Subject: Height-adjustable 3D welding table, 300 a year

Hello,

We equip steel fabrication shops and need a 3D welding table on adjustable legs, for setting up, clamping and tacking frames. We expect to take 300 a year.

It has to work with the clamps and tables our customers already own. The top is 2000 x 1000 mm and the sides are 200 mm deep, so that tables join end to end. Top and all four sides carry the system 28 hole pattern: bores of 28.00 to 28.05 mm, pitch 100 mm within 0.05, starting 50 mm from the edges, with a second grid offset by 50 mm. The clamping bolts grip a 25 mm wall, lock on a 31 mm chamfer at the far end and reach 30 mm beyond it. Welders should be able to set out work on the top by eye.

The working height must be adjustable to anything between 720 and 920 mm. A workshop hoist and hand tools are available for this. Once set, the legs must have no play. Floors can be 5 mm out under one corner.

Standing, the table carries 2500 kg spread over the top, or a 1400 kg machine base in the middle. It must also roll at walking pace with 2000 kg on it, in any direction, and park safely. Complete and empty, it may weigh no more than 750 kg, because of our hoists.

The top should be flat within 0.2 mm over any square metre. It lives among spatter, slag, grinding dust and damp, and the height adjustment must still move after years of that. Slag must not collect inside.

We also want a 140 x 44 mm nameplate on the front that doesn't get in the way of clamping.

Regards,
Purchasing, workshop equipment

The designer's answer:

**What one corner has to carry**

I expect the table to weigh about 660 kg. With 2500 kg on it, each leg takes (2500 + 660)/4 = 790 kg. The floor adds to that. A rigid top on a bad floor would stand on two diagonal legs, with half the total on each, so the top's twist matters.

An open-bottomed box is soft in twist. Its rate at one corner is G·Σ(b·t³·L/3)/(leg spacings)² = 81,000 × 1.63×10¹⁰/(1896 × 896)², about 0.46 kN per mm. A floor 5 mm out therefore shifts 2.3 kN, or 235 kg. The worst leg carries about 1025 kg standing (10 kN), and 665 + 235 = 900 kg when rolled with 2000 kg on top.

**A 25 mm skin that needs beams**

The clamping bolts fix the wall at 25 mm for the plate and all four aprons. A bare plate on legs would sag about 10 mm under 1400 kg in the middle. With the aprons and a long rib, the section through a row of holes has I ≈ 7.6×10⁷ mm⁴, and F·L³/48EI gives 0.12 mm.

A bottom plate would stiffen the box further. But 5 mm of it adds 78 kg, catches slag, and makes the top so stiff in twist that wheels lift even under load. I leave the box open.

Three cross ribs stand 500 mm apart, with one long rib down the middle, all 12.7 mm thick and 150 mm deep. They run only under the second hole grid. A relief 44 wide and 40 deep at each hole they cross leaves room for the bolt tips. The ribs' ends are relieved in the same way behind the aprons' middle row.

Where the ribs cross they are half-lapped, which leaves 54.6 mm of web in each. If the middle cross rib took the whole 1400 kg, its moment of 3.26 kNm over an 80 mm arm would put 41 kN into 693 mm², about 59 MPa. The long rib alone would see 6.7 kNm over 135 mm, about 71 MPa. S355 yields at 355.

**Holes that stay on pitch after welding**

Bores finished before welding would move with the seams. So the blanks are flame cut from thicker S355, welded and stress relieved. Only then are the outer faces milled and bored from one datum on a portal mill, and after that nitrided against spatter, scratches and rust.

This asks for milling stock on the faces, and for seams deep enough to survive facing. The vees still hold weld 2 mm deep afterwards, with 6 mm fillets inside. There are 371 bores in the top and 176 in the sides. Engraved lines every 100 mm, 1 wide and 0.5 deep, serve for setting out. The ribs are laser cut, since their edges need no machining.

The nameplate is painted aluminium, 0.91 thick. In the middle of the front apron it would cover one bore, so it is glued upright to the front of the left front leg's outer tube, above the bolts. The tube stands 1.2 behind the side's clamping face, which leaves the plate about 0.3 behind it.

**Height in steps, level by screw**

A plain pin through telescoping tubes is quick, but stock tubes slide with 3.2 mm of play. At the longest setting they overlap by 128 mm, so a loose leg would wander 3.2/128 × 390, about 10 mm, at the floor. I clamp the tubes instead.

The outer tube is 101.6 square x 4.76, the inner 88.9 square x 6.35. Two M20 bolts, 80 mm apart, pass through both front walls into a threaded strip inside. At 200 Nm each gives 200/(0.2 × 0.02) = 50 kN. With friction of 0.15 the pair holds 15 kN against 10, and the bolts stand in shear behind that.

Seven holes at 40 mm give five settings, from 775 to 935 mm. One hole lower in the inner tube would run into the foot plate. So the sixth setting, 735, uses a second pair of holes in the outer tube's back wall, with the lower leg turned half round.

The wheel trails 36 mm behind its swivel, which puts 10 kN × 36 mm = 362 Nm into the leg. Two M8 set screws in the outer tube's back wall prop the inner tube near its side walls, so the front walls don't bend alone. At the lowest setting, where the inner tube is drawn to the back wall and the tubes overlap by 328 mm, they stay backed off.

Steps alone can't level a table. The castor's M24 x 2 stem screws 45 mm in and 15 mm out from its normal setting, and a thin nut locks it. That 60 mm bridges the 40 mm steps. At the stem's flats the trail's moment gives 362,000/930 plus 30 direct, about 420 MPa. Class 10.9 yields at about 940.

The tubes, the strip and the plates in the tubes' ends are 304 stainless: paint would scrape off where the tubes slide, and bare carbon steel would rust there. Tubes and strip are sawn from stock and drilled. The flange is laser cut and the foot plate plasma cut, each with play in its tube and a vee for TIG welding.

**Joining leg to top**

A 28 mm pad in each corner is welded to both aprons and milled flush with their lower edges. The tube's end, faced with its flange, bears on pad and aprons together. One M24 screw goes up through the open tube. At 300 Nm it gives 62 kN, and tipping the leg about its edge takes 62 × 0.051 = 3.2 kNm. A spring pin stops it turning, and four pin holes let the leg face any way.

**Bought parts**

The braked swivel castors have 100 x 50 polyamide wheels, rated at 1000 kg rolling and 1500 kg standing. Bolts, screws, pins and lock nuts are standard.

**Order of assembly**

1. Lay the plate face down, set the cross ribs, lap the long rib over them and weld.
2. Add short aprons, long aprons and pads, and weld.
3. Relieve, machine and nitride; fit pins.
4. Weld flange to outer tube and face them; weld strip and foot plate into the inner tube.
5. Screw on the upper legs, fit the castors, slide in the lower legs, bolt them and run up the set screws. Glue on the nameplate.
6. Turn the table over by hoist and level it.

**Check against the brief**

- Size, hole pattern, joining end to end: met as drawn; bore and pitch are to be measured. Castors must point away from the joint, because neighbouring stems stand 104 mm apart and a pedal sweeps 109.
- Full set of holes: met, with none covered.
- Bolt grip and 30 mm of room: met at each hole. But holes that meet at an edge, top to side or side to side at a corner, open into the same space, so only one of them takes a bolt at a time.
- Setting out by eye: met, with lines every 100 mm.
- Height 720 to 920: met, 690 to 950 by the thread. In the last 10 mm or so of screwing in, the lock nut leaves no room for a spanner on the stem's flats, so about 700 is the practical lower end.
- No play once set: not shown yet. With the wheel trailing sideways, 362 Nm over the bolts' 80 mm puts 4.5 kN across each bolt besides its 5 kN of load, together 6.7 kN against 7.5 by friction. As the 0.15 is assumed, slip must be measured under the proof load with the wheels turned that way.
- 5 mm floor: met standing, by the stems. Rolling, the top's twist keeps all wheels down once about 280 kg is on it; missed when empty, where a wheel lifts at about 3.5 mm. Curing that would take sprung castors, which the model doesn't have and whose travel and stiffness are still to be worked out, so I ask you: may one wheel hang free while the empty table rolls?
- 2500 kg spread: to be tested. The castors have margin (1025 kg against 1500). The weak spot is the outer tube's back wall at the set screws: I estimate 150 MPa, against 205 minimum yield, so a leg must be proof loaded.
- 1400 kg in the middle: met by the top, 71 MPa at worst in the long rib. The legs carry less than under 2500 kg, and wait for the same proof load.
- Rolling with 2000 kg: to be tested, with the legs and the parking brake. The castors hold if the load is evenly spread, 900 kg on the worst against 1000. About 90 mm off centre across the table uses that up, so it takes stronger castors unless you can always load it closer: can you?
- 750 kg: met, about 660.
- 300 a year: the hours each top needs on the portal mill and in nitriding are still to be worked out.
- Flatness, spatter and damp, and whether the height adjustment still moves after years of dust: to be tested.
- No slag inside: missed on the four leg pads, which lie under the corner holes and need brushing off. Elsewhere it falls through the open box, though some can stay on the ribs' edges under the holes. Dust and spatter can also enter the lower legs through their free bolt holes and settle on the foot plates. So each table comes with removable metal plugs, to be kept in whenever no bolt is: 51 for the top's holes above pads and ribs, 40 for the bolt holes that lie bare in the leg tubes at the highest step, and 4 for the outer tubes' sight windows. The legs' plugs reach at most 4.5 mm in, as the outer wall is 4.76, and those for bolt holes have rims 1 mm wide, as the nearest hole lies 1.5 mm below the outer tube.
- Nameplate: met. It sits on a front leg, 35 mm below the side's lower edge and behind the clamping face; its text reads sideways.

Three more drawbacks stay open until you tell me whether your customers can work with them. Changing height takes a hoist, eight bolts, eight set screws and pulling the legs' plugs, and the lowest step means pulling each lower leg out. There the strip passes the flange screw's head by 2.6 mm when drawn to its wall, but can catch it while loose. And the front legs' bolt heads stand 11 mm proud of the front, about 240 mm below the side's lower edge, where tall work clamped to the side could meet them. At the lowest step the back legs' heads do the same at the back, about 200 mm below.

The hoist alone mustn't hold the top while someone works at the legs with the bolts out. Two adjustable steel trestles carry it then, crosswise under both long aprons, which is more to buy and store. You named only a hoist and hand tools, so I need to know: can the workshops have trestles too? Each is rated for the table's whole 660 kg and has stops at both ends. Set 760 mm high, they keep the wheels off the floor at every step. For the lowest step they stand at 900, so that the lower legs come clear of the outer tubes. A lower leg weighs about 10 kg and must be held while its bolts are out.

The model that follows shows the table without its loose plugs and trestles. Please hold its release until the tests and measurements listed above are passed, the hours for 300 a year are worked out and you have answered about the free wheel, off-centre loads, the three drawbacks and the trestles.

design.py (build123d, millimetres) builds the pieces and their assembly, and ends with product, the parts list, where each made piece names the folder of its shop programs. Its other words: bodies: what moves as one, the first standing still; joins: how the copies of a body hold; joints: a tree, each at 0 in the pose drawn; stops: copies that meet at the end of a range; rolls: how it runs on the floor; order: each copy with the way it comes from, and how far; show: about six seconds of the product at work; along: threaded on before the wire is fixed; carries: the load of its use; yearly: how many are made in a year; spec: the ratings, loads, sizes and flows of such a product.

FILE: design.py
"""3D welding table, system 28, on four telescopic legs with braked castors."""
from build123d import *


# Top: one weldment, stress relieved, machined and nitrided
LENGTH, WIDTH, DEPTH = 2000, 1000, 200
PLATE = 25  # plate and aprons: the grip of a system 28 clamping bolt
GRID, BORE = 100, 28  # weld table system 28
MOUTH = 31  # chamfer at both ends of each bore; the clamping bolt locks on the inner one
LINE_W, LINE_DEPTH = 1, 0.5  # engraved grid lines
VEE_DEPTH, VEE_W = 2, 1.2  # what milling leaves of each flank of a seam's vee; the weld that fills it flush is left out
APRON_H = DEPTH - PLATE
END_L = WIDTH - 2 * PLATE
RIB_T, RIB_H = 12.7, 150
RIB_XS = (-500, 0, 500)
RELIEF_W, RELIEF_DEPTH = 44, 40  # room for a clamping bolt's tip
LAP_AT = 95  # the ribs' half-lap slots meet this far under the plate
FIT_UP = 0.8  # play of a cut piece that is pushed to one side and welded
SNIPE = 12  # rib corners clear the aprons' fillet welds
PAD, PAD_T, PAD_R, PAD_VEE = 80, 28, 6, 8

# Legs: laser-welded stainless tube with tight corners
HEIGHT = 935
LEG_INSET = 52  # from the table's sides to a leg's axis
LEG_X, LEG_Y = LENGTH / 2 - LEG_INSET, WIDTH / 2 - LEG_INSET
OUTER, OUTER_L = 101.6, 345  # stock tube 4 x 3/16 in
INNER = 88.9  # stock tube 3 1/2 x 1/4 in
OUTER_WALL, INNER_WALL = 4.76, 6.35
TUBE_R = 4
DRAWN_UP = (OUTER - INNER) / 2 - OUTER_WALL  # the height bolts draw the inner tube this far, against the outer's front wall
STEP, HOLES, FIRST_HOLE = 40, 7, 73  # height holes, from the inner tube's lower end
STEP_ZS = [FIRST_HOLE + i * STEP for i in range(HOLES)]
END_LAND = 20  # from the last hole to the end of inner tube and nut strip
INNER_L = STEP_ZS[-1] + END_LAND
STRIP_W, STRIP_T = 38.1, 19.05  # nut strip, stock flat 1 1/2 x 3/4 in
STRIP_Z = FIRST_HOLE - END_LAND
SET_AT = 4  # free holes under the lower bolt
BOLT_ZS = [28 + i * STEP for i in (0, 2)]  # from the outer tube's lower end
BACK_ZS = [z + STEP for z in BOLT_ZS]  # take both bolts at the lowest step, with the lower leg turned half round
BOLT_HOLE = 21
SET_XS, SET_Z = (-38, 38), 16  # set screws in the back wall prop the inner tube's side walls against the load's moment
WINDOW_Z, WINDOW_AF, WINDOW_R = sum(BOLT_ZS) / 2, 30, 2.5  # shows when the holes line up
TAG_L, TAG_H, TAG_T, TAG_Z = 140, 44, 0.91, 240  # nameplate, upright on a front leg and clear above its bolts
FLANGE_T, FOOT_T, PLUG_R, PLUG_VEE = 15, 25.4, 6, 4  # plates in the tubes' mouths
FOOT_FIT_UP = 1.5  # plasma cut
SCREW_HOLE, PIN_HOLE, PIN_AT = 24.5, 8.5, 32  # the pad's pin keeps the leg square, facing any of four ways

# Bought fasteners
M20, M20_PITCH, BOLT_AF, BOLT_HEAD = 20, 2.5, 34, 12.5  # heavy hex screw M20, ASME B18.2.3.3M
BOLT_L, TIP_CHAMFER = 35, 2
M24, M24_PITCH, SCREW_L, SCREW_HEAD, SCREW_KEY = 24, 3, 45, 36, 19  # ISO 4762 M24
M8, M8_PITCH, SET_L, SET_KEY = 8, 1.25, 8, 4  # ISO 4026 M8
LOCK_NUT_AF, LOCK_NUT_H = 36, 12  # thin nut M24 x 2
PIN_D, PIN_L, PIN_WALL, PIN_SLOT, PIN_TAPER = 8, 40, 1.5, 1, 1.8  # ISO 8752

# Castor: origin on the floor under the stem, the wheel trails toward +y
WHEEL_D, WHEEL_W, CROWN, TRAIL = 100, 50, 1.5, 36
DISH_D, DISH_DEPTH, HUB_D = 76, 5, 30
AXLE_D, AXLE_NUT_AF, AXLE_NUT_H = 12, 18, 8
CASTOR_H, COLLAR_D, COLLAR_T = 128, 34, 2
STEM_L, STEM_PITCH = 100, 2
FLATS_AF, FLATS_L = 19, 25
HEAD_D, HEAD_T, HEAD_TEETH, TOOTH_R, RACE_D = 75, 5, 28, 3, 48
SEAL_D, SEAL_T = 66, 7
FORK_W, FORK_T, FORK_REACH = 64, 5, 82
CHEEK = [(-FORK_W / 2, 95), (-21, 90), (18, 36), (52, 36), (62, 84), (FORK_REACH, 100)]  # the fork's lower edge, as y and z
RIVET_AT, RIVET_D = (59, 101), 6
PEDAL_REACH, PEDAL_T, PEDAL_SWING = 104, 10, 12
SHOE = [(59, 105), (59, 97), (74, 87.5), (78, 82.5), (86, 96), (96, 106), (86, 106)]
PLAY = 0.1

# Heights above the floor
SEAT_Z = HEIGHT - DEPTH
OUTER_Z = SEAT_Z - OUTER_L
INNER_Z = OUTER_Z + BOLT_ZS[0] - STEP_ZS[SET_AT]
HEAD_Z = CASTOR_H - COLLAR_T - HEAD_T
FORK_Z = HEAD_Z - SEAL_T - PLAY
KING_PIN_Z = FORK_Z - FORK_T - PLAY
AXLE_AT = (TRAIL, WHEEL_D / 2)

ON_BASE = (Align.CENTER, Align.CENTER, Align.MIN)
HANGING = (Align.CENTER, Align.CENTER, Align.MAX)


def row(count):
    """Centred places at the grid's pitch."""
    return [(i - (count - 1) / 2) * GRID for i in range(count)]


def five_hole_pattern(length, width):
    """Holes in the middle of each grid square and at each crossing."""
    nx, ny = length // GRID, width // GRID
    return [(x, y) for less in (0, 1) for y in row(ny - less) for x in row(nx - less)]


def square(side):
    return [(x * side / 2, y * side / 2) for x, y in ((-1, -1), (1, -1), (1, 1), (-1, 1))]


def fixture_bore():
    """A system 28 bore through a wall that hangs under z = 0."""
    r, c = BORE / 2, (MOUTH - BORE) / 2
    with BuildPart() as bore:
        with BuildSketch(Plane.XZ):
            Polygon((0, 0), (0, -PLATE), (r + c, -PLATE), (r, c - PLATE), (r, -c), (r + c, 0), align=None)
        revolve(axis=Axis.Z)
    return bore.part


def make_top_plate():
    bore = fixture_bore()
    with BuildPart() as plate:
        Box(LENGTH, WIDTH, PLATE, align=HANGING)
        back = plate.faces().sort_by(Axis.Z)[0]
        chamfer(back.edges(), VEE_DEPTH, VEE_W, reference=back)
        for plane, across, along in ((Plane.XZ, LENGTH, WIDTH), (Plane.YZ, WIDTH, LENGTH)):
            with BuildSketch(plane):
                with Locations([(u, 0) for u in row(across // GRID - 1)]):
                    Polygon((-LINE_W / 2, 0), (0, -LINE_DEPTH), (LINE_W / 2, 0), align=None)
            extrude(amount=along / 2, both=True, mode=Mode.SUBTRACT)
        with Locations(five_hole_pattern(LENGTH, WIDTH)):
            add(bore, mode=Mode.SUBTRACT)
    return plate.part


def make_apron(length, side):
    """Lies face up, with the origin in the middle of the table's side and +y toward the top."""
    bore = fixture_bore()
    with BuildPart() as apron:
        with Locations((0, -PLATE / 2)):
            Box(length, APRON_H, PLATE, align=HANGING)
        face = apron.faces().sort_by(Axis.Z)[-1]
        if length < side:  # its ends butt against the long aprons
            chamfer(face.edges().sort_by(Axis.Y)[1:], VEE_W, VEE_DEPTH, reference=face)
        else:
            chamfer(face.edges().sort_by(Axis.Y)[-1], VEE_W, VEE_DEPTH, reference=face)
            back = apron.faces().sort_by(Axis.Z)[0]
            chamfer(back.edges().filter_by(Axis.Y), VEE_DEPTH, VEE_W, reference=back)
        with Locations(five_hole_pattern(side, DEPTH)):
            add(bore, mode=Mode.SUBTRACT)
    return apron.part


def make_long_apron():
    return make_apron(LENGTH, LENGTH)


def make_short_apron():
    return make_apron(END_L, WIDTH)


def make_rib(side, laps, lap_y):
    """Lies flat, with the edge that meets the plate along x; the lap slots open at lap_y."""
    length = side - 2 * PLATE
    with BuildPart() as rib:
        with BuildSketch() as outline:
            Rectangle(length, RIB_H, align=(Align.CENTER, Align.MAX))
            chamfer(outline.vertices().group_by(Axis.Y)[-1], SNIPE)
            with Locations([(x, 0) for x in row(side // GRID - 1)]):
                SlotOverall(2 * RELIEF_DEPTH, RELIEF_W, rotation=90, mode=Mode.SUBTRACT)
            with Locations([(x, PLATE - DEPTH / 2) for x in (-length / 2, length / 2)]):
                SlotOverall(2 * RELIEF_DEPTH, RELIEF_W, mode=Mode.SUBTRACT)
            with Locations([(x + FIT_UP / 2, lap_y) for x in laps]):
                Rectangle(RIB_T + FIT_UP, 2 * abs(LAP_AT + lap_y) + FIT_UP, mode=Mode.SUBTRACT)
        extrude(amount=RIB_T / 2, both=True)
    return rib.part


def make_cross_rib():
    return make_rib(WIDTH, [0], -RIB_H)


def make_long_rib():
    return make_rib(LENGTH, RIB_XS, 0)


def make_leg_pad():
    """The origin lies on the leg's axis; the aprons stand at -x and -y."""
    corner = PLATE - LEG_INSET
    with BuildPart() as pad:
        with BuildSketch() as outline:
            with Locations((corner, corner)):
                Rectangle(PAD, PAD, align=Align.MIN)
            fillet(outline.vertices().sort_by_distance((PAD, PAD))[0], PAD_R)
        extrude(amount=PAD_T)
        seat = pad.edges().group_by(Axis.Z)[0]
        chamfer([seat.sort_by(Axis.X)[0], seat.sort_by(Axis.Y)[0]], PAD_VEE)
        Hole(M24 / 2)
        with Locations((PIN_AT, PIN_AT)):
            Hole(PIN_D / 2)
    return pad.part


def make_nameplate():
    with BuildPart() as tag:
        Box(TAG_L, TAG_H, TAG_T, align=ON_BASE)
    return tag.part


def make_tube(side, wall, length, front_holes, back_holes):
    with BuildPart() as tube:
        with BuildSketch():
            RectangleRounded(side, side, TUBE_R)
            offset(amount=-wall, mode=Mode.SUBTRACT)
        extrude(amount=length)
        for holes, way in ((front_holes, 1), (back_holes, -1)):
            with BuildSketch(Plane.XZ), Locations([(0, z) for z in holes]):
                Circle(BOLT_HOLE / 2)
            extrude(amount=way * side, mode=Mode.SUBTRACT)
    return tube.part


def make_outer_tube():
    blank = make_tube(OUTER, OUTER_WALL, OUTER_L, BOLT_ZS, BACK_ZS)
    with BuildPart() as tube:
        add(blank)
        with BuildSketch(Plane.XZ.offset(OUTER / 2)) as window:
            with Locations((0, WINDOW_Z)):
                RegularPolygon(WINDOW_AF / 2, 6, major_radius=False)
            fillet(window.vertices(), WINDOW_R)  # room for the cutter
        extrude(amount=-OUTER_WALL, mode=Mode.SUBTRACT)
        with Locations(Plane.XZ.offset(OUTER_WALL - OUTER / 2)), Locations([(x, SET_Z) for x in SET_XS]):
            Cylinder(M8 / 2, OUTER_WALL, align=HANGING, mode=Mode.SUBTRACT)
    return tube.part


def make_inner_tube():
    return make_tube(INNER, INNER_WALL, INNER_L, STEP_ZS, STEP_ZS)


def make_nut_strip():
    """Lies behind the inner tube's front wall, with a thread behind each hole; z counts from the tube's lower end."""
    with BuildPart() as strip:
        with BuildSketch(Plane.XZ):
            with Locations((0, STRIP_Z)):
                Rectangle(STRIP_W, INNER_L - STRIP_Z, align=(Align.CENTER, Align.MIN))
            with Locations([(0, z) for z in STEP_ZS]):
                Circle(M20 / 2, mode=Mode.SUBTRACT)
        extrude(amount=-STRIP_T)
    return strip.part


def make_plug(mouth, play, thickness, holes):
    """Is welded into a tube's mouth, against the walls at -x and -y; the origin lies on the tube's axis, in the outer face."""
    with BuildPart() as plug:
        with BuildSketch(), Locations((-play / 2, -play / 2)):
            RectangleRounded(mouth - play, mouth - play, PLUG_R)
        extrude(amount=-thickness)
        chamfer(plug.edges().group_by(Axis.Z)[-1], PLUG_VEE)
        for d, places in holes.items():
            with Locations(places):
                Hole(d / 2)
    return plug.part


def make_leg_flange():
    return make_plug(OUTER - 2 * OUTER_WALL, FIT_UP, FLANGE_T, {SCREW_HOLE: [(0, 0)], PIN_HOLE: square(2 * PIN_AT)})


def make_foot_plate():
    return make_plug(INNER - 2 * INNER_WALL, FOOT_FIT_UP, FOOT_T, {M24: [(0, 0)]})


def make_hexagon(across_flats, height):
    """A bolt's head, with its upper corners turned off at 30 degrees."""
    with BuildPart() as hexagon:
        with BuildSketch():
            RegularPolygon(across_flats / 2, 6, major_radius=False)
        extrude(amount=height)
        Cone(across_flats / 2 + height * 3 ** 0.5, across_flats / 2, height, align=ON_BASE, mode=Mode.INTERSECT)
    return hexagon.part


def make_height_bolt():
    head = make_hexagon(BOLT_AF, BOLT_HEAD)
    with BuildPart() as bolt:
        Cylinder(M20 / 2, BOLT_L, align=HANGING)
        chamfer(bolt.edges().sort_by(Axis.Z)[0], TIP_CHAMFER)
        add(head)
    return bolt.part


def make_lock_nut():
    half = make_hexagon(LOCK_NUT_AF, LOCK_NUT_H / 2)
    with BuildPart() as nut:
        with Locations((0, 0, LOCK_NUT_H / 2)):
            add(half)
        mirror(about=Plane.XY.offset(LOCK_NUT_H / 2))
        Hole(M24 / 2)
    return nut.part


def make_flange_screw():
    with BuildPart() as screw:
        Cylinder(SCREW_HEAD / 2, M24, align=ON_BASE)
        chamfer(screw.edges().sort_by(Axis.Z)[-1], M24 / 10)
        Cylinder(M24 / 2, SCREW_L, align=HANGING)
        with BuildSketch(Plane.XY.offset(M24)):
            RegularPolygon(SCREW_KEY / 2, 6, major_radius=False)
        extrude(amount=-M24 / 2, mode=Mode.SUBTRACT)
    return screw.part


def make_set_screw():
    with BuildPart() as screw:
        Cylinder(M8 / 2, SET_L, align=HANGING)
        chamfer(screw.edges().sort_by(Axis.Z)[0], M8_PITCH / 2)
        with BuildSketch():
            RegularPolygon(SET_KEY / 2, 6, major_radius=False)
        extrude(amount=-SET_KEY * 0.75, mode=Mode.SUBTRACT)
    return screw.part


def make_spring_pin():
    with BuildPart() as pin:
        Cylinder(PIN_D / 2, PIN_L, align=HANGING)
        chamfer(pin.edges().filter_by(GeomType.CIRCLE), PIN_TAPER, PIN_WALL / 2)
        Hole(PIN_D / 2 - PIN_WALL)
        Box(PIN_SLOT, PIN_D, PIN_L, align=(Align.CENTER, Align.MAX, Align.MAX), mode=Mode.SUBTRACT)
    return pin.part


def make_castor_stem():
    with BuildPart() as stem:
        with Locations((0, 0, KING_PIN_Z)):
            Cylinder(M24 / 2, CASTOR_H + STEM_L - KING_PIN_Z, align=ON_BASE)
            Cylinder(COLLAR_D / 2, COLLAR_T, align=HANGING)  # the king pin's riveted end
        chamfer(stem.edges().sort_by(Axis.Z)[-1], STEM_PITCH / 2)
        with Locations((0, 0, CASTOR_H)):
            Cylinder(COLLAR_D / 2, COLLAR_T, align=HANGING)
            with PolarLocations(FLATS_AF / 2, 2):
                Box(M24, M24, FLATS_L, align=(Align.MIN, Align.CENTER, Align.MIN), mode=Mode.SUBTRACT)
    return stem.part


def make_castor_head():
    """The upper race, with the teeth that lock the swivel."""
    with BuildPart() as head:
        with BuildSketch(Plane.XY.offset(HEAD_Z)):
            Circle(HEAD_D / 2)
            with PolarLocations(HEAD_D / 2 + 1, HEAD_TEETH):
                Circle(TOOTH_R, mode=Mode.SUBTRACT)
        extrude(amount=HEAD_T / 2)
        with Locations((0, 0, HEAD_Z)):
            Cylinder(SEAL_D / 2, HEAD_T, align=ON_BASE)
        fillet(head.edges().sort_by(Axis.Z)[-1], 2)
        with Locations((0, 0, HEAD_Z + HEAD_T + 1)):
            Torus(RACE_D / 2, 2, mode=Mode.SUBTRACT)
            Hole(M24 / 2)
    return head.part


def make_castor_seal():
    with BuildPart() as seal:
        with Locations((0, 0, HEAD_Z)):
            Cylinder(SEAL_D / 2, SEAL_T, align=HANGING)
            Hole(M24 / 2)
    return seal.part


def make_castor_fork():
    with BuildPart() as fork:
        with BuildSketch(Plane.XY.offset(FORK_Z)):
            Circle(FORK_W / 2)
            Rectangle(FORK_W, FORK_REACH, align=(Align.CENTER, Align.MIN))
        extrude(amount=-FORK_Z)
        fillet(fork.edges().group_by(Axis.Z)[-1].sort_by(Axis.Y)[:-1], 3)
        with BuildSketch(Plane.XY.offset(FORK_Z - FORK_T)):
            Circle(FORK_W / 2 - FORK_T)
            Rectangle(FORK_W - 2 * FORK_T, FORK_REACH, align=(Align.CENTER, Align.MIN))
        extrude(amount=-FORK_Z, mode=Mode.SUBTRACT)
        with BuildSketch(Plane.YZ) as cheek:
            Polygon((-FORK_W / 2, FORK_Z), *CHEEK, (FORK_REACH, FORK_Z), align=None)
            fillet(cheek.vertices().sort_by(Axis.Y)[:4], 14)
        extrude(amount=FORK_W, both=True, mode=Mode.INTERSECT)
        Hole(M24 / 2 + PLAY)
        for at, d in ((AXLE_AT, AXLE_D), (RIVET_AT, RIVET_D)):
            with Locations(Plane.YZ), Locations(at):
                Hole(d / 2)
    return fork.part


def make_castor_pin(d, head_d, head_h):
    with BuildPart() as pin:
        Cylinder(d / 2, FORK_W)
        with Locations((0, 0, FORK_W / 2), Location((0, 0, -FORK_W / 2), (180, 0, 0))):
            Cylinder(head_d / 2, head_h, align=ON_BASE)
        rims = pin.edges().sort_by(Axis.Z)
        fillet([rims[0], rims[-1]], head_h / 2)
    return pin.part


def make_castor_axle():
    pin, nut = make_castor_pin(AXLE_D, AXLE_NUT_AF, 2), make_hexagon(AXLE_NUT_AF, AXLE_NUT_H)
    with BuildPart() as axle:
        add(pin)
        with Locations((0, 0, FORK_W / 2)):
            add(nut)
            Cylinder(AXLE_D / 2, AXLE_NUT_H + 3, align=ON_BASE)
    return axle.part


def make_castor_rivet():
    return make_castor_pin(RIVET_D, 1.5 * RIVET_D, RIVET_D / 4)


def make_castor_wheel():
    r, w = WHEEL_D / 2, WHEEL_W / 2
    with BuildPart() as wheel:
        with BuildSketch(Plane.XZ) as section:
            with BuildLine():
                Polyline((r - CROWN, w), (0, w), (0, -w), (r - CROWN, -w))
                ThreePointArc((r - CROWN, -w), (r, 0), (r - CROWN, w))
            make_face()
            fillet(section.vertices().group_by(Axis.X)[-1], 4)
        revolve(axis=Axis.Z)
        with BuildSketch(Plane.XY.offset(w), Plane.YX.offset(w)):
            Circle(DISH_D / 2)
        extrude(amount=-DISH_DEPTH, mode=Mode.SUBTRACT)
        Cylinder(HUB_D / 2, FORK_W - 2 * (FORK_T + PLAY))
        Hole(AXLE_D / 2 + PLAY)
    return wheel.part


def make_castor_pedal():
    """Released: its shoe hangs just clear of the tread."""
    with BuildPart() as pedal:
        with BuildSketch(Plane.YZ):
            Polygon(*SHOE, align=None)
            with Locations(RIVET_AT):
                Circle(RIVET_D - 0.5)
                Circle(RIVET_D / 2 + PLAY, mode=Mode.SUBTRACT)
        extrude(amount=FORK_W / 2 - FORK_T - PLAY, both=True)
        with BuildSketch(Plane.YZ):
            with Locations((PEDAL_REACH, FORK_Z)):
                RectangleRounded(PEDAL_REACH - FORK_REACH - 2, PEDAL_T, 3, align=Align.MAX)
        extrude(amount=FORK_W / 2, both=True)
    return pedal.part


LEGS = [(-LEG_X, -LEG_Y), (LEG_X, -LEG_Y), (LEG_X, LEG_Y), (-LEG_X, LEG_Y)]

if __name__ == "__main__":
    top_plate, long_apron, short_apron = make_top_plate(), make_long_apron(), make_short_apron()
    cross_rib, long_rib, pad, nameplate = make_cross_rib(), make_long_rib(), make_leg_pad(), make_nameplate()
    outer, inner, strip, flange, foot = make_outer_tube(), make_inner_tube(), make_nut_strip(), make_leg_flange(), make_foot_plate()
    bolt, set_screw, lock_nut = make_height_bolt(), make_set_screw(), make_lock_nut()
    screw, pin = make_flange_screw(), make_spring_pin()
    stem, head, seal, fork = make_castor_stem(), make_castor_head(), make_castor_seal(), make_castor_fork()
    axle, wheel, rivet, pedal = make_castor_axle(), make_castor_wheel(), make_castor_rivet(), make_castor_pedal()

    UPRIGHT, ACROSS, OVER = Rot(90, 0, 0), Rot(0, 90, 0), Rot(0, 180, 0)
    front = Pos(0, -WIDTH / 2, HEIGHT - DEPTH / 2) * UPRIGHT
    end = Pos(0, -LENGTH / 2, HEIGHT - DEPTH / 2) * UPRIGHT
    legs = [Pos(x, y) for x, y in LEGS]
    lower_legs = [leg * Pos(0, -DRAWN_UP) for leg in legs]
    pads = [leg * Pos(0, 0, SEAT_Z) * Rot(0, 0, 90 * i) for i, leg in enumerate(legs)]

    assembly = Compound(children=[
        Pos(0, 0, HEIGHT) * top_plate,  # Top plate-1
        *[Rot(0, 0, a) * front * long_apron for a in (0, 180)],  # Long apron
        *[Rot(0, 0, a) * end * short_apron for a in (-90, 90)],  # Short apron
        *[Pos(x, 0, HEIGHT - PLATE) * Rot(0, 0, 90) * UPRIGHT * cross_rib for x in RIB_XS],  # Cross rib
        Pos(0, 0, HEIGHT - PLATE) * UPRIGHT * long_rib,  # Long rib-1
        *[place * pad for place in pads],  # Leg pad
        *[place * Pos(PIN_AT, PIN_AT, PAD_T) * pin for place in pads],  # Spring pin
        legs[0] * Pos(0, -OUTER / 2, OUTER_Z + TAG_Z) * UPRIGHT * Rot(0, 0, 90) * nameplate,  # Nameplate-1
        *[leg * Pos(0, 0, OUTER_Z) * outer for leg in legs],  # Outer tube
        *[leg * Pos(0, 0, SEAT_Z) * flange for leg in legs],  # Leg flange
        *[leg * Pos(0, 0, SEAT_Z - FLANGE_T) * OVER * screw for leg in legs],  # Flange screw
        *[leg * Pos(0, -OUTER / 2, OUTER_Z + z) * UPRIGHT * bolt for leg in legs for z in BOLT_ZS],  # Height bolt
        *[leg * Pos(x, INNER / 2 + SET_L, OUTER_Z + SET_Z) * Rot(-90, 0, 0) * set_screw for leg in lower_legs for x in SET_XS],  # Set screw
        *[leg * Pos(0, 0, INNER_Z) * inner for leg in lower_legs],  # Inner tube
        *[leg * Pos(0, INNER_WALL - INNER / 2, INNER_Z) * strip for leg in lower_legs],  # Nut strip
        *[leg * Pos(0, 0, INNER_Z) * OVER * foot for leg in lower_legs],  # Foot plate
        *[leg * Pos(0, 0, INNER_Z - LOCK_NUT_H) * lock_nut for leg in lower_legs],  # Lock nut
        *[leg * stem for leg in lower_legs],  # Castor stem
        *[leg * head for leg in lower_legs],  # Castor head
        *[leg * seal for leg in lower_legs],  # Castor seal
        *[leg * fork for leg in lower_legs],  # Castor fork
        *[leg * Pos(0, *AXLE_AT) * ACROSS * axle for leg in lower_legs],  # Castor axle
        *[leg * Pos(0, *AXLE_AT) * ACROSS * wheel for leg in lower_legs],  # Castor wheel
        *[leg * Pos(0, *RIVET_AT) * ACROSS * rivet for leg in lower_legs],  # Castor rivet
        *[leg * pedal for leg in lower_legs],  # Castor pedal
    ])

STEEL = {"material": "structural steel S355", "finish": "#74777b steel"}
STAINLESS = {"material": "stainless steel 304", "finish": "stainless steel"}
CASTOR = {"bought": f"heavy swivel castor {WHEEL_D} x {WHEEL_W}, cast polyamide wheel, stem M{M24} x {STEM_PITCH} x {STEM_L} "
                    "class 10.9 with flats, total-lock brake, 1000 kg rolling, 1500 kg standing"}
BLACK = {**CASTOR, "material": "steel", "finish": "black paint"}
BRIGHT = {**CASTOR, "material": "zinc steel", "finish": "zinc steel"}

UP, DOWN, FRONT, BACK = [0, 0, 1], [0, 0, -1], [0, -1, 0], [0, 1, 0]
CASTOR_PARTS = ["stem", "head", "seal", "fork", "axle", "wheel", "rivet", "pedal"]
TURNS = 360 / STEM_PITCH  # degrees for each mm along the stem
BOLT_OUT = (BOLT_L + 5) * 360 / M20_PITCH
SET_OUT, SET_SLACK = SET_L * 360 / M8_PITCH, 360
LEG_IN = SEAT_Z - FLANGE_T - INNER_Z - INNER_L
LEG_OUT = INNER_Z + INNER_L - OUTER_Z
LOCK_DOWN = INNER_Z - LOCK_NUT_H - CASTOR_H
STEM_IN, STEM_OUT = 45, 15  # levelling; with the six steps, the height runs from 690 to 950

bodies, joints, stops, leg_steps = {"top": ["Top plate-1"]}, [], [], []
joins = [["Nameplate-1", "Outer tube-1", "glue"], ["Long rib-1", "Top plate-1", "weld"]]
# The top is MAG welded: 6 mm fillets inside (stitched on the ribs), and vees outside that are milled flush afterwards. The
# legs are TIG welded: flanges and foot plates all round in their vees, nut strips by 4 mm fillets at both ends.
# The beads are left out
LONG_APRONS = ("Long apron-1", "Long apron-2")  # front and back
joins += [[apron, other, "weld"] for apron in LONG_APRONS for other in ("Top plate-1", "Short apron-1", "Short apron-2")]
joins += [[f"Short apron-{n}", other, "weld"] for n in (1, 2) for other in ("Top plate-1", "Long rib-1")]
joins += [[f"Cross rib-{n}", other, "weld"] for n in (1, 2, 3) for other in ("Top plate-1", "Long rib-1", *LONG_APRONS)]

for n, (x, leg_y) in enumerate(LEGS, 1):
    pair, y = (2 * n - 1, 2 * n), leg_y - DRAWN_UP
    joins += [[f"Leg pad-{n}", LONG_APRONS[y > 0], "weld"], [f"Leg pad-{n}", f"Short apron-{1 + (x > 0)}", "weld"],
              [f"Spring pin-{n}", f"Leg pad-{n}", "press"], [f"Leg flange-{n}", f"Outer tube-{n}", "weld"],
              [f"Nut strip-{n}", f"Inner tube-{n}", "weld"], [f"Foot plate-{n}", f"Inner tube-{n}", "weld"]]
    bodies |= {f"bolt {k}": [f"Height bolt-{k}"] for k in pair} | {f"set screw {k}": [f"Set screw-{k}"] for k in pair}
    bodies |= {f"lower leg {n}": [f"Inner tube-{n}", f"Nut strip-{n}", f"Foot plate-{n}"], f"lock nut {n}": [f"Lock nut-{n}"],
               f"stem {n}": [f"Castor {part}-{n}" for part in ("stem", "head", "seal")],
               f"fork {n}": [f"Castor {part}-{n}" for part in ("fork", "axle", "rivet")],
               f"wheel {n}": [f"Castor wheel-{n}"], f"pedal {n}": [f"Castor pedal-{n}"]}
    # At 200 Nm each bolt clamps the two front walls with 50 kN. Beyond the top step the upper bolt finds no thread
    joints += [{"name": f"bolt {k}", "type": "screw", "on": f"lower leg {n}", "moves": f"bolt {k}", "at": [x, y, OUTER_Z + z],
                "axis": FRONT, "pitch": M20_PITCH, "range": [0, BOLT_OUT], "comes_out": True} for k, z in zip(pair, BOLT_ZS)]
    # The set screws are run up snug after the bolts; the lowest step, with its long overlap, leaves them backed off
    joints += [{"name": f"set screw {k}", "type": "screw", "on": "top", "moves": f"set screw {k}",
                "at": [x + u, leg_y + OUTER / 2, OUTER_Z + SET_Z], "axis": BACK, "pitch": M8_PITCH, "range": [0, SET_OUT],
                "comes_out": True} for k, u in zip(pair, SET_XS)]
    joints += [
        {"name": f"height {n}", "type": "slide", "on": "top", "moves": f"lower leg {n}", "at": [x, y, OUTER_Z], "axis": UP,
         "range": [-LEG_OUT, LEG_IN], "comes_out": True, "holds_by": [f"Outer tube-{n}", f"Inner tube-{n}"],
         "after": {f"set screw {k}": SET_SLACK for k in pair} | {f"bolt {k}": BOLT_OUT for k in pair}},
        # A spanner on the flats levels the standing table. The range is the working one, with the foot plate's whole
        # thread engaged; beyond it the castor screws out for replacement
        {"name": f"level {n}", "type": "screw", "on": f"lower leg {n}", "moves": f"stem {n}", "at": [x, y, INNER_Z], "axis": UP,
         "pitch": STEM_PITCH, "range": [-STEM_OUT * TURNS, STEM_IN * TURNS],
         "after": {f"lock {n}": -STEM_IN * TURNS}, "holds_by": [f"Lock nut-{n}", f"Foot plate-{n}"]},
        {"name": f"lock {n}", "type": "screw", "on": f"stem {n}", "moves": f"lock nut {n}", "at": [x, y, INNER_Z], "axis": UP,
         "pitch": STEM_PITCH, "range": [-LOCK_DOWN * TURNS, 0]},
        {"name": f"swivel {n}", "type": "hinge", "on": f"stem {n}", "moves": f"fork {n}", "at": [x, y, FORK_Z], "axis": UP},
        {"name": f"wheel {n}", "type": "hinge", "on": f"fork {n}", "moves": f"wheel {n}", "at": [x, y + TRAIL, WHEEL_D / 2],
         "axis": [1, 0, 0]},
        # The pedal's over-centre spring and its lock on the swivel lie inside the bought castor
        {"name": f"brake {n}", "type": "hinge", "on": f"fork {n}", "moves": f"pedal {n}", "at": [x, y + RIVET_AT[0], RIVET_AT[1]],
         "axis": [-1, 0, 0], "range": [0, PEDAL_SWING], "holds_by": [f"Castor pedal-{n}", f"Castor fork-{n}"]}]
    stops += [{"joint": f"height {n}", "at": LEG_IN, "between": [f"Inner tube-{n}", f"Leg flange-{n}"]},
              {"joint": f"lock {n}", "at": 0, "between": [f"Lock nut-{n}", f"Foot plate-{n}"]},
              {"joint": f"brake {n}", "at": PEDAL_SWING, "between": [f"Castor pedal-{n}", f"Castor wheel-{n}"]}]
    leg_steps += [
        {"group": f"upper leg {n}", "steps": [
            {"put": [f"Outer tube-{n}"]},
            {"put": [f"Leg flange-{n}"], "from": UP, "travel": 2 * FLANGE_T}]},
        {"put": [f"@upper leg {n}"], "from": DOWN, "travel": PIN_L},
        # Up the open tube, on a bit socket with a 400 extension bar: 300 Nm, with thread locker
        {"put": [f"Flange screw-{n}"], "from": DOWN, "travel": OUTER_L + SCREW_L},
        {"group": f"castor {n}", "steps": [
            {"put": [f"Castor {part}-{n}" for part in CASTOR_PARTS]},
            {"put": [f"Lock nut-{n}"], "from": UP, "travel": STEM_L}]},
        {"group": f"lower leg {n}", "steps": [
            {"put": [f"Inner tube-{n}"]},
            {"put": [f"Nut strip-{n}"], "from": UP, "travel": INNER_L},  # two bolts hold it in line while it is welded
            {"put": [f"Foot plate-{n}"], "from": DOWN, "travel": 2 * FOOT_T},
            {"put": [f"@castor {n}"], "from": DOWN, "travel": STEM_L}]},
        {"put": [f"@lower leg {n}"], "from": DOWN, "travel": INNER_L},
        {"put": [f"Height bolt-{k}" for k in pair], "from": FRONT, "travel": BOLT_L + 10},
        {"put": [f"Set screw-{k}" for k in pair], "from": BACK, "travel": 2 * SET_L}]


def every(joint, value, count=4):
    return {f"{joint} {n}": value for n in range(1, count + 1)}


product = {
    "name": "3D welding table 2000 x 1000, system 28",
    "yearly": 300,
    "pieces": {
        "Top plate": {"folder": "top_plate", **STEEL},
        "Long apron": {"folder": "long_apron", **STEEL},
        "Short apron": {"folder": "short_apron", **STEEL},
        "Cross rib": {"folder": "cross_rib", **STEEL},
        "Long rib": {"folder": "long_rib", **STEEL},
        "Leg pad": {"folder": "leg_pad", **STEEL},
        "Nameplate": {"folder": "nameplate", "material": "aluminium 5052-H32", "finish": "black paint"},
        "Outer tube": {"folder": "outer_tube", **STAINLESS},
        "Inner tube": {"folder": "inner_tube", **STAINLESS},
        "Nut strip": {"folder": "nut_strip", **STAINLESS},
        "Leg flange": {"folder": "leg_flange", **STAINLESS},
        "Foot plate": {"folder": "foot_plate", **STAINLESS},
        "Height bolt": {"bought": f"heavy hex screw M{M20} x {BOLT_L}, ASME B18.2.3.3M, class 10.9",
                        "material": "alloy steel 42CrMo4", "finish": "blackened steel",
                        "threads": [{"male": True, "d": M20, "pitch": M20_PITCH, "from": [0, 0, 0], "to": [0, 0, -BOLT_L]}]},
        "Set screw": {"bought": f"ISO4026 M{M8}x{SET_L}"},
        "Flange screw": {"bought": f"ISO4762 M{M24}x{SCREW_L}"},
        "Spring pin": {"bought": f"slotted spring pin ISO 8752 {PIN_D} x {PIN_L}, heavy duty, 42.76 kN",
                       "material": "spring steel", "finish": "oiled spring steel"},
        "Lock nut": {"bought": f"ISO4035 M{M24}x{STEM_PITCH}"},
        "Castor stem": {**BRIGHT, "material": "alloy steel 42CrMo4",
                        "threads": [{"male": True, "d": M24, "pitch": STEM_PITCH,
                                     "from": [0, 0, CASTOR_H], "to": [0, 0, CASTOR_H + STEM_L]}]},
        "Castor head": BLACK,
        "Castor seal": {**CASTOR, "material": "PA6", "finish": "#e8961e plastic"},
        "Castor fork": BLACK,
        "Castor axle": BRIGHT,
        "Castor wheel": {**CASTOR, "material": "PA6 cast", "finish": "black plastic"},
        "Castor rivet": BRIGHT,
        "Castor pedal": BLACK,
    },
    "bodies": bodies,
    "joins": joins,
    "joints": joints,
    "stops": stops,
    "rolls": {"along": FRONT, "wheels": [[f"wheel {n}", f"Castor wheel-{n}"] for n in range(1, 5)]},
    "order": [  # the top lies face down; it is machined and nitrided before the pins go in
        {"put": ["Top plate-1"]},
        {"put": ["Cross rib-1", "Cross rib-2", "Cross rib-3"], "from": DOWN, "travel": DEPTH},
        {"put": ["Long rib-1"], "from": DOWN, "travel": DEPTH},
        {"put": ["Short apron-1", "Short apron-2"], "from": DOWN, "travel": DEPTH},
        {"put": list(LONG_APRONS), "from": DOWN, "travel": DEPTH},
        {"put": [f"Leg pad-{n}" for n in range(1, 5)], "from": DOWN, "travel": 2 * PAD_T},
        {"put": [f"Spring pin-{n}" for n in range(1, 5)], "from": DOWN, "travel": PIN_L},
        *leg_steps,
        {"put": ["Nameplate-1"], "from": FRONT, "travel": 20},
    ],
    "show": [
        {"move": {"roll": 300}, "seconds": 1.2},
        {"move": every("swivel", 180), "seconds": 0.8},
        {"move": every("brake", PEDAL_SWING), "seconds": 0.4},
        {"move": every("set screw", SET_SLACK, 8) | every("bolt", BOLT_OUT, 8), "seconds": 1},
        {"move": every("height", SET_AT * STEP), "seconds": 1},
        {"move": every("height", 0), "seconds": 1},
        {"move": every("bolt", 0, 8) | every("set screw", 0, 8), "seconds": 1},
    ],
    "carries": [{"on": ["Top plate-1"], "newtons": 30000}],  # evenly spread
    "spec": {"size": [LENGTH, None, HEIGHT], "grams": 660000,  # the top alone weighs 600 kg
             "loads": [{"on": "Top plate-1", "newtons": 8800, "way": DOWN, "at": [LEG_X, -LEG_Y, HEIGHT]},
                       {"on": "Top plate-1", "newtons": 15700, "way": DOWN, "at": [GRID / 2, 0, HEIGHT]}],
             "mates": [[copy, "weld table 28"] for copy in ("Top plate-1", *LONG_APRONS, "Short apron-1")]},
}
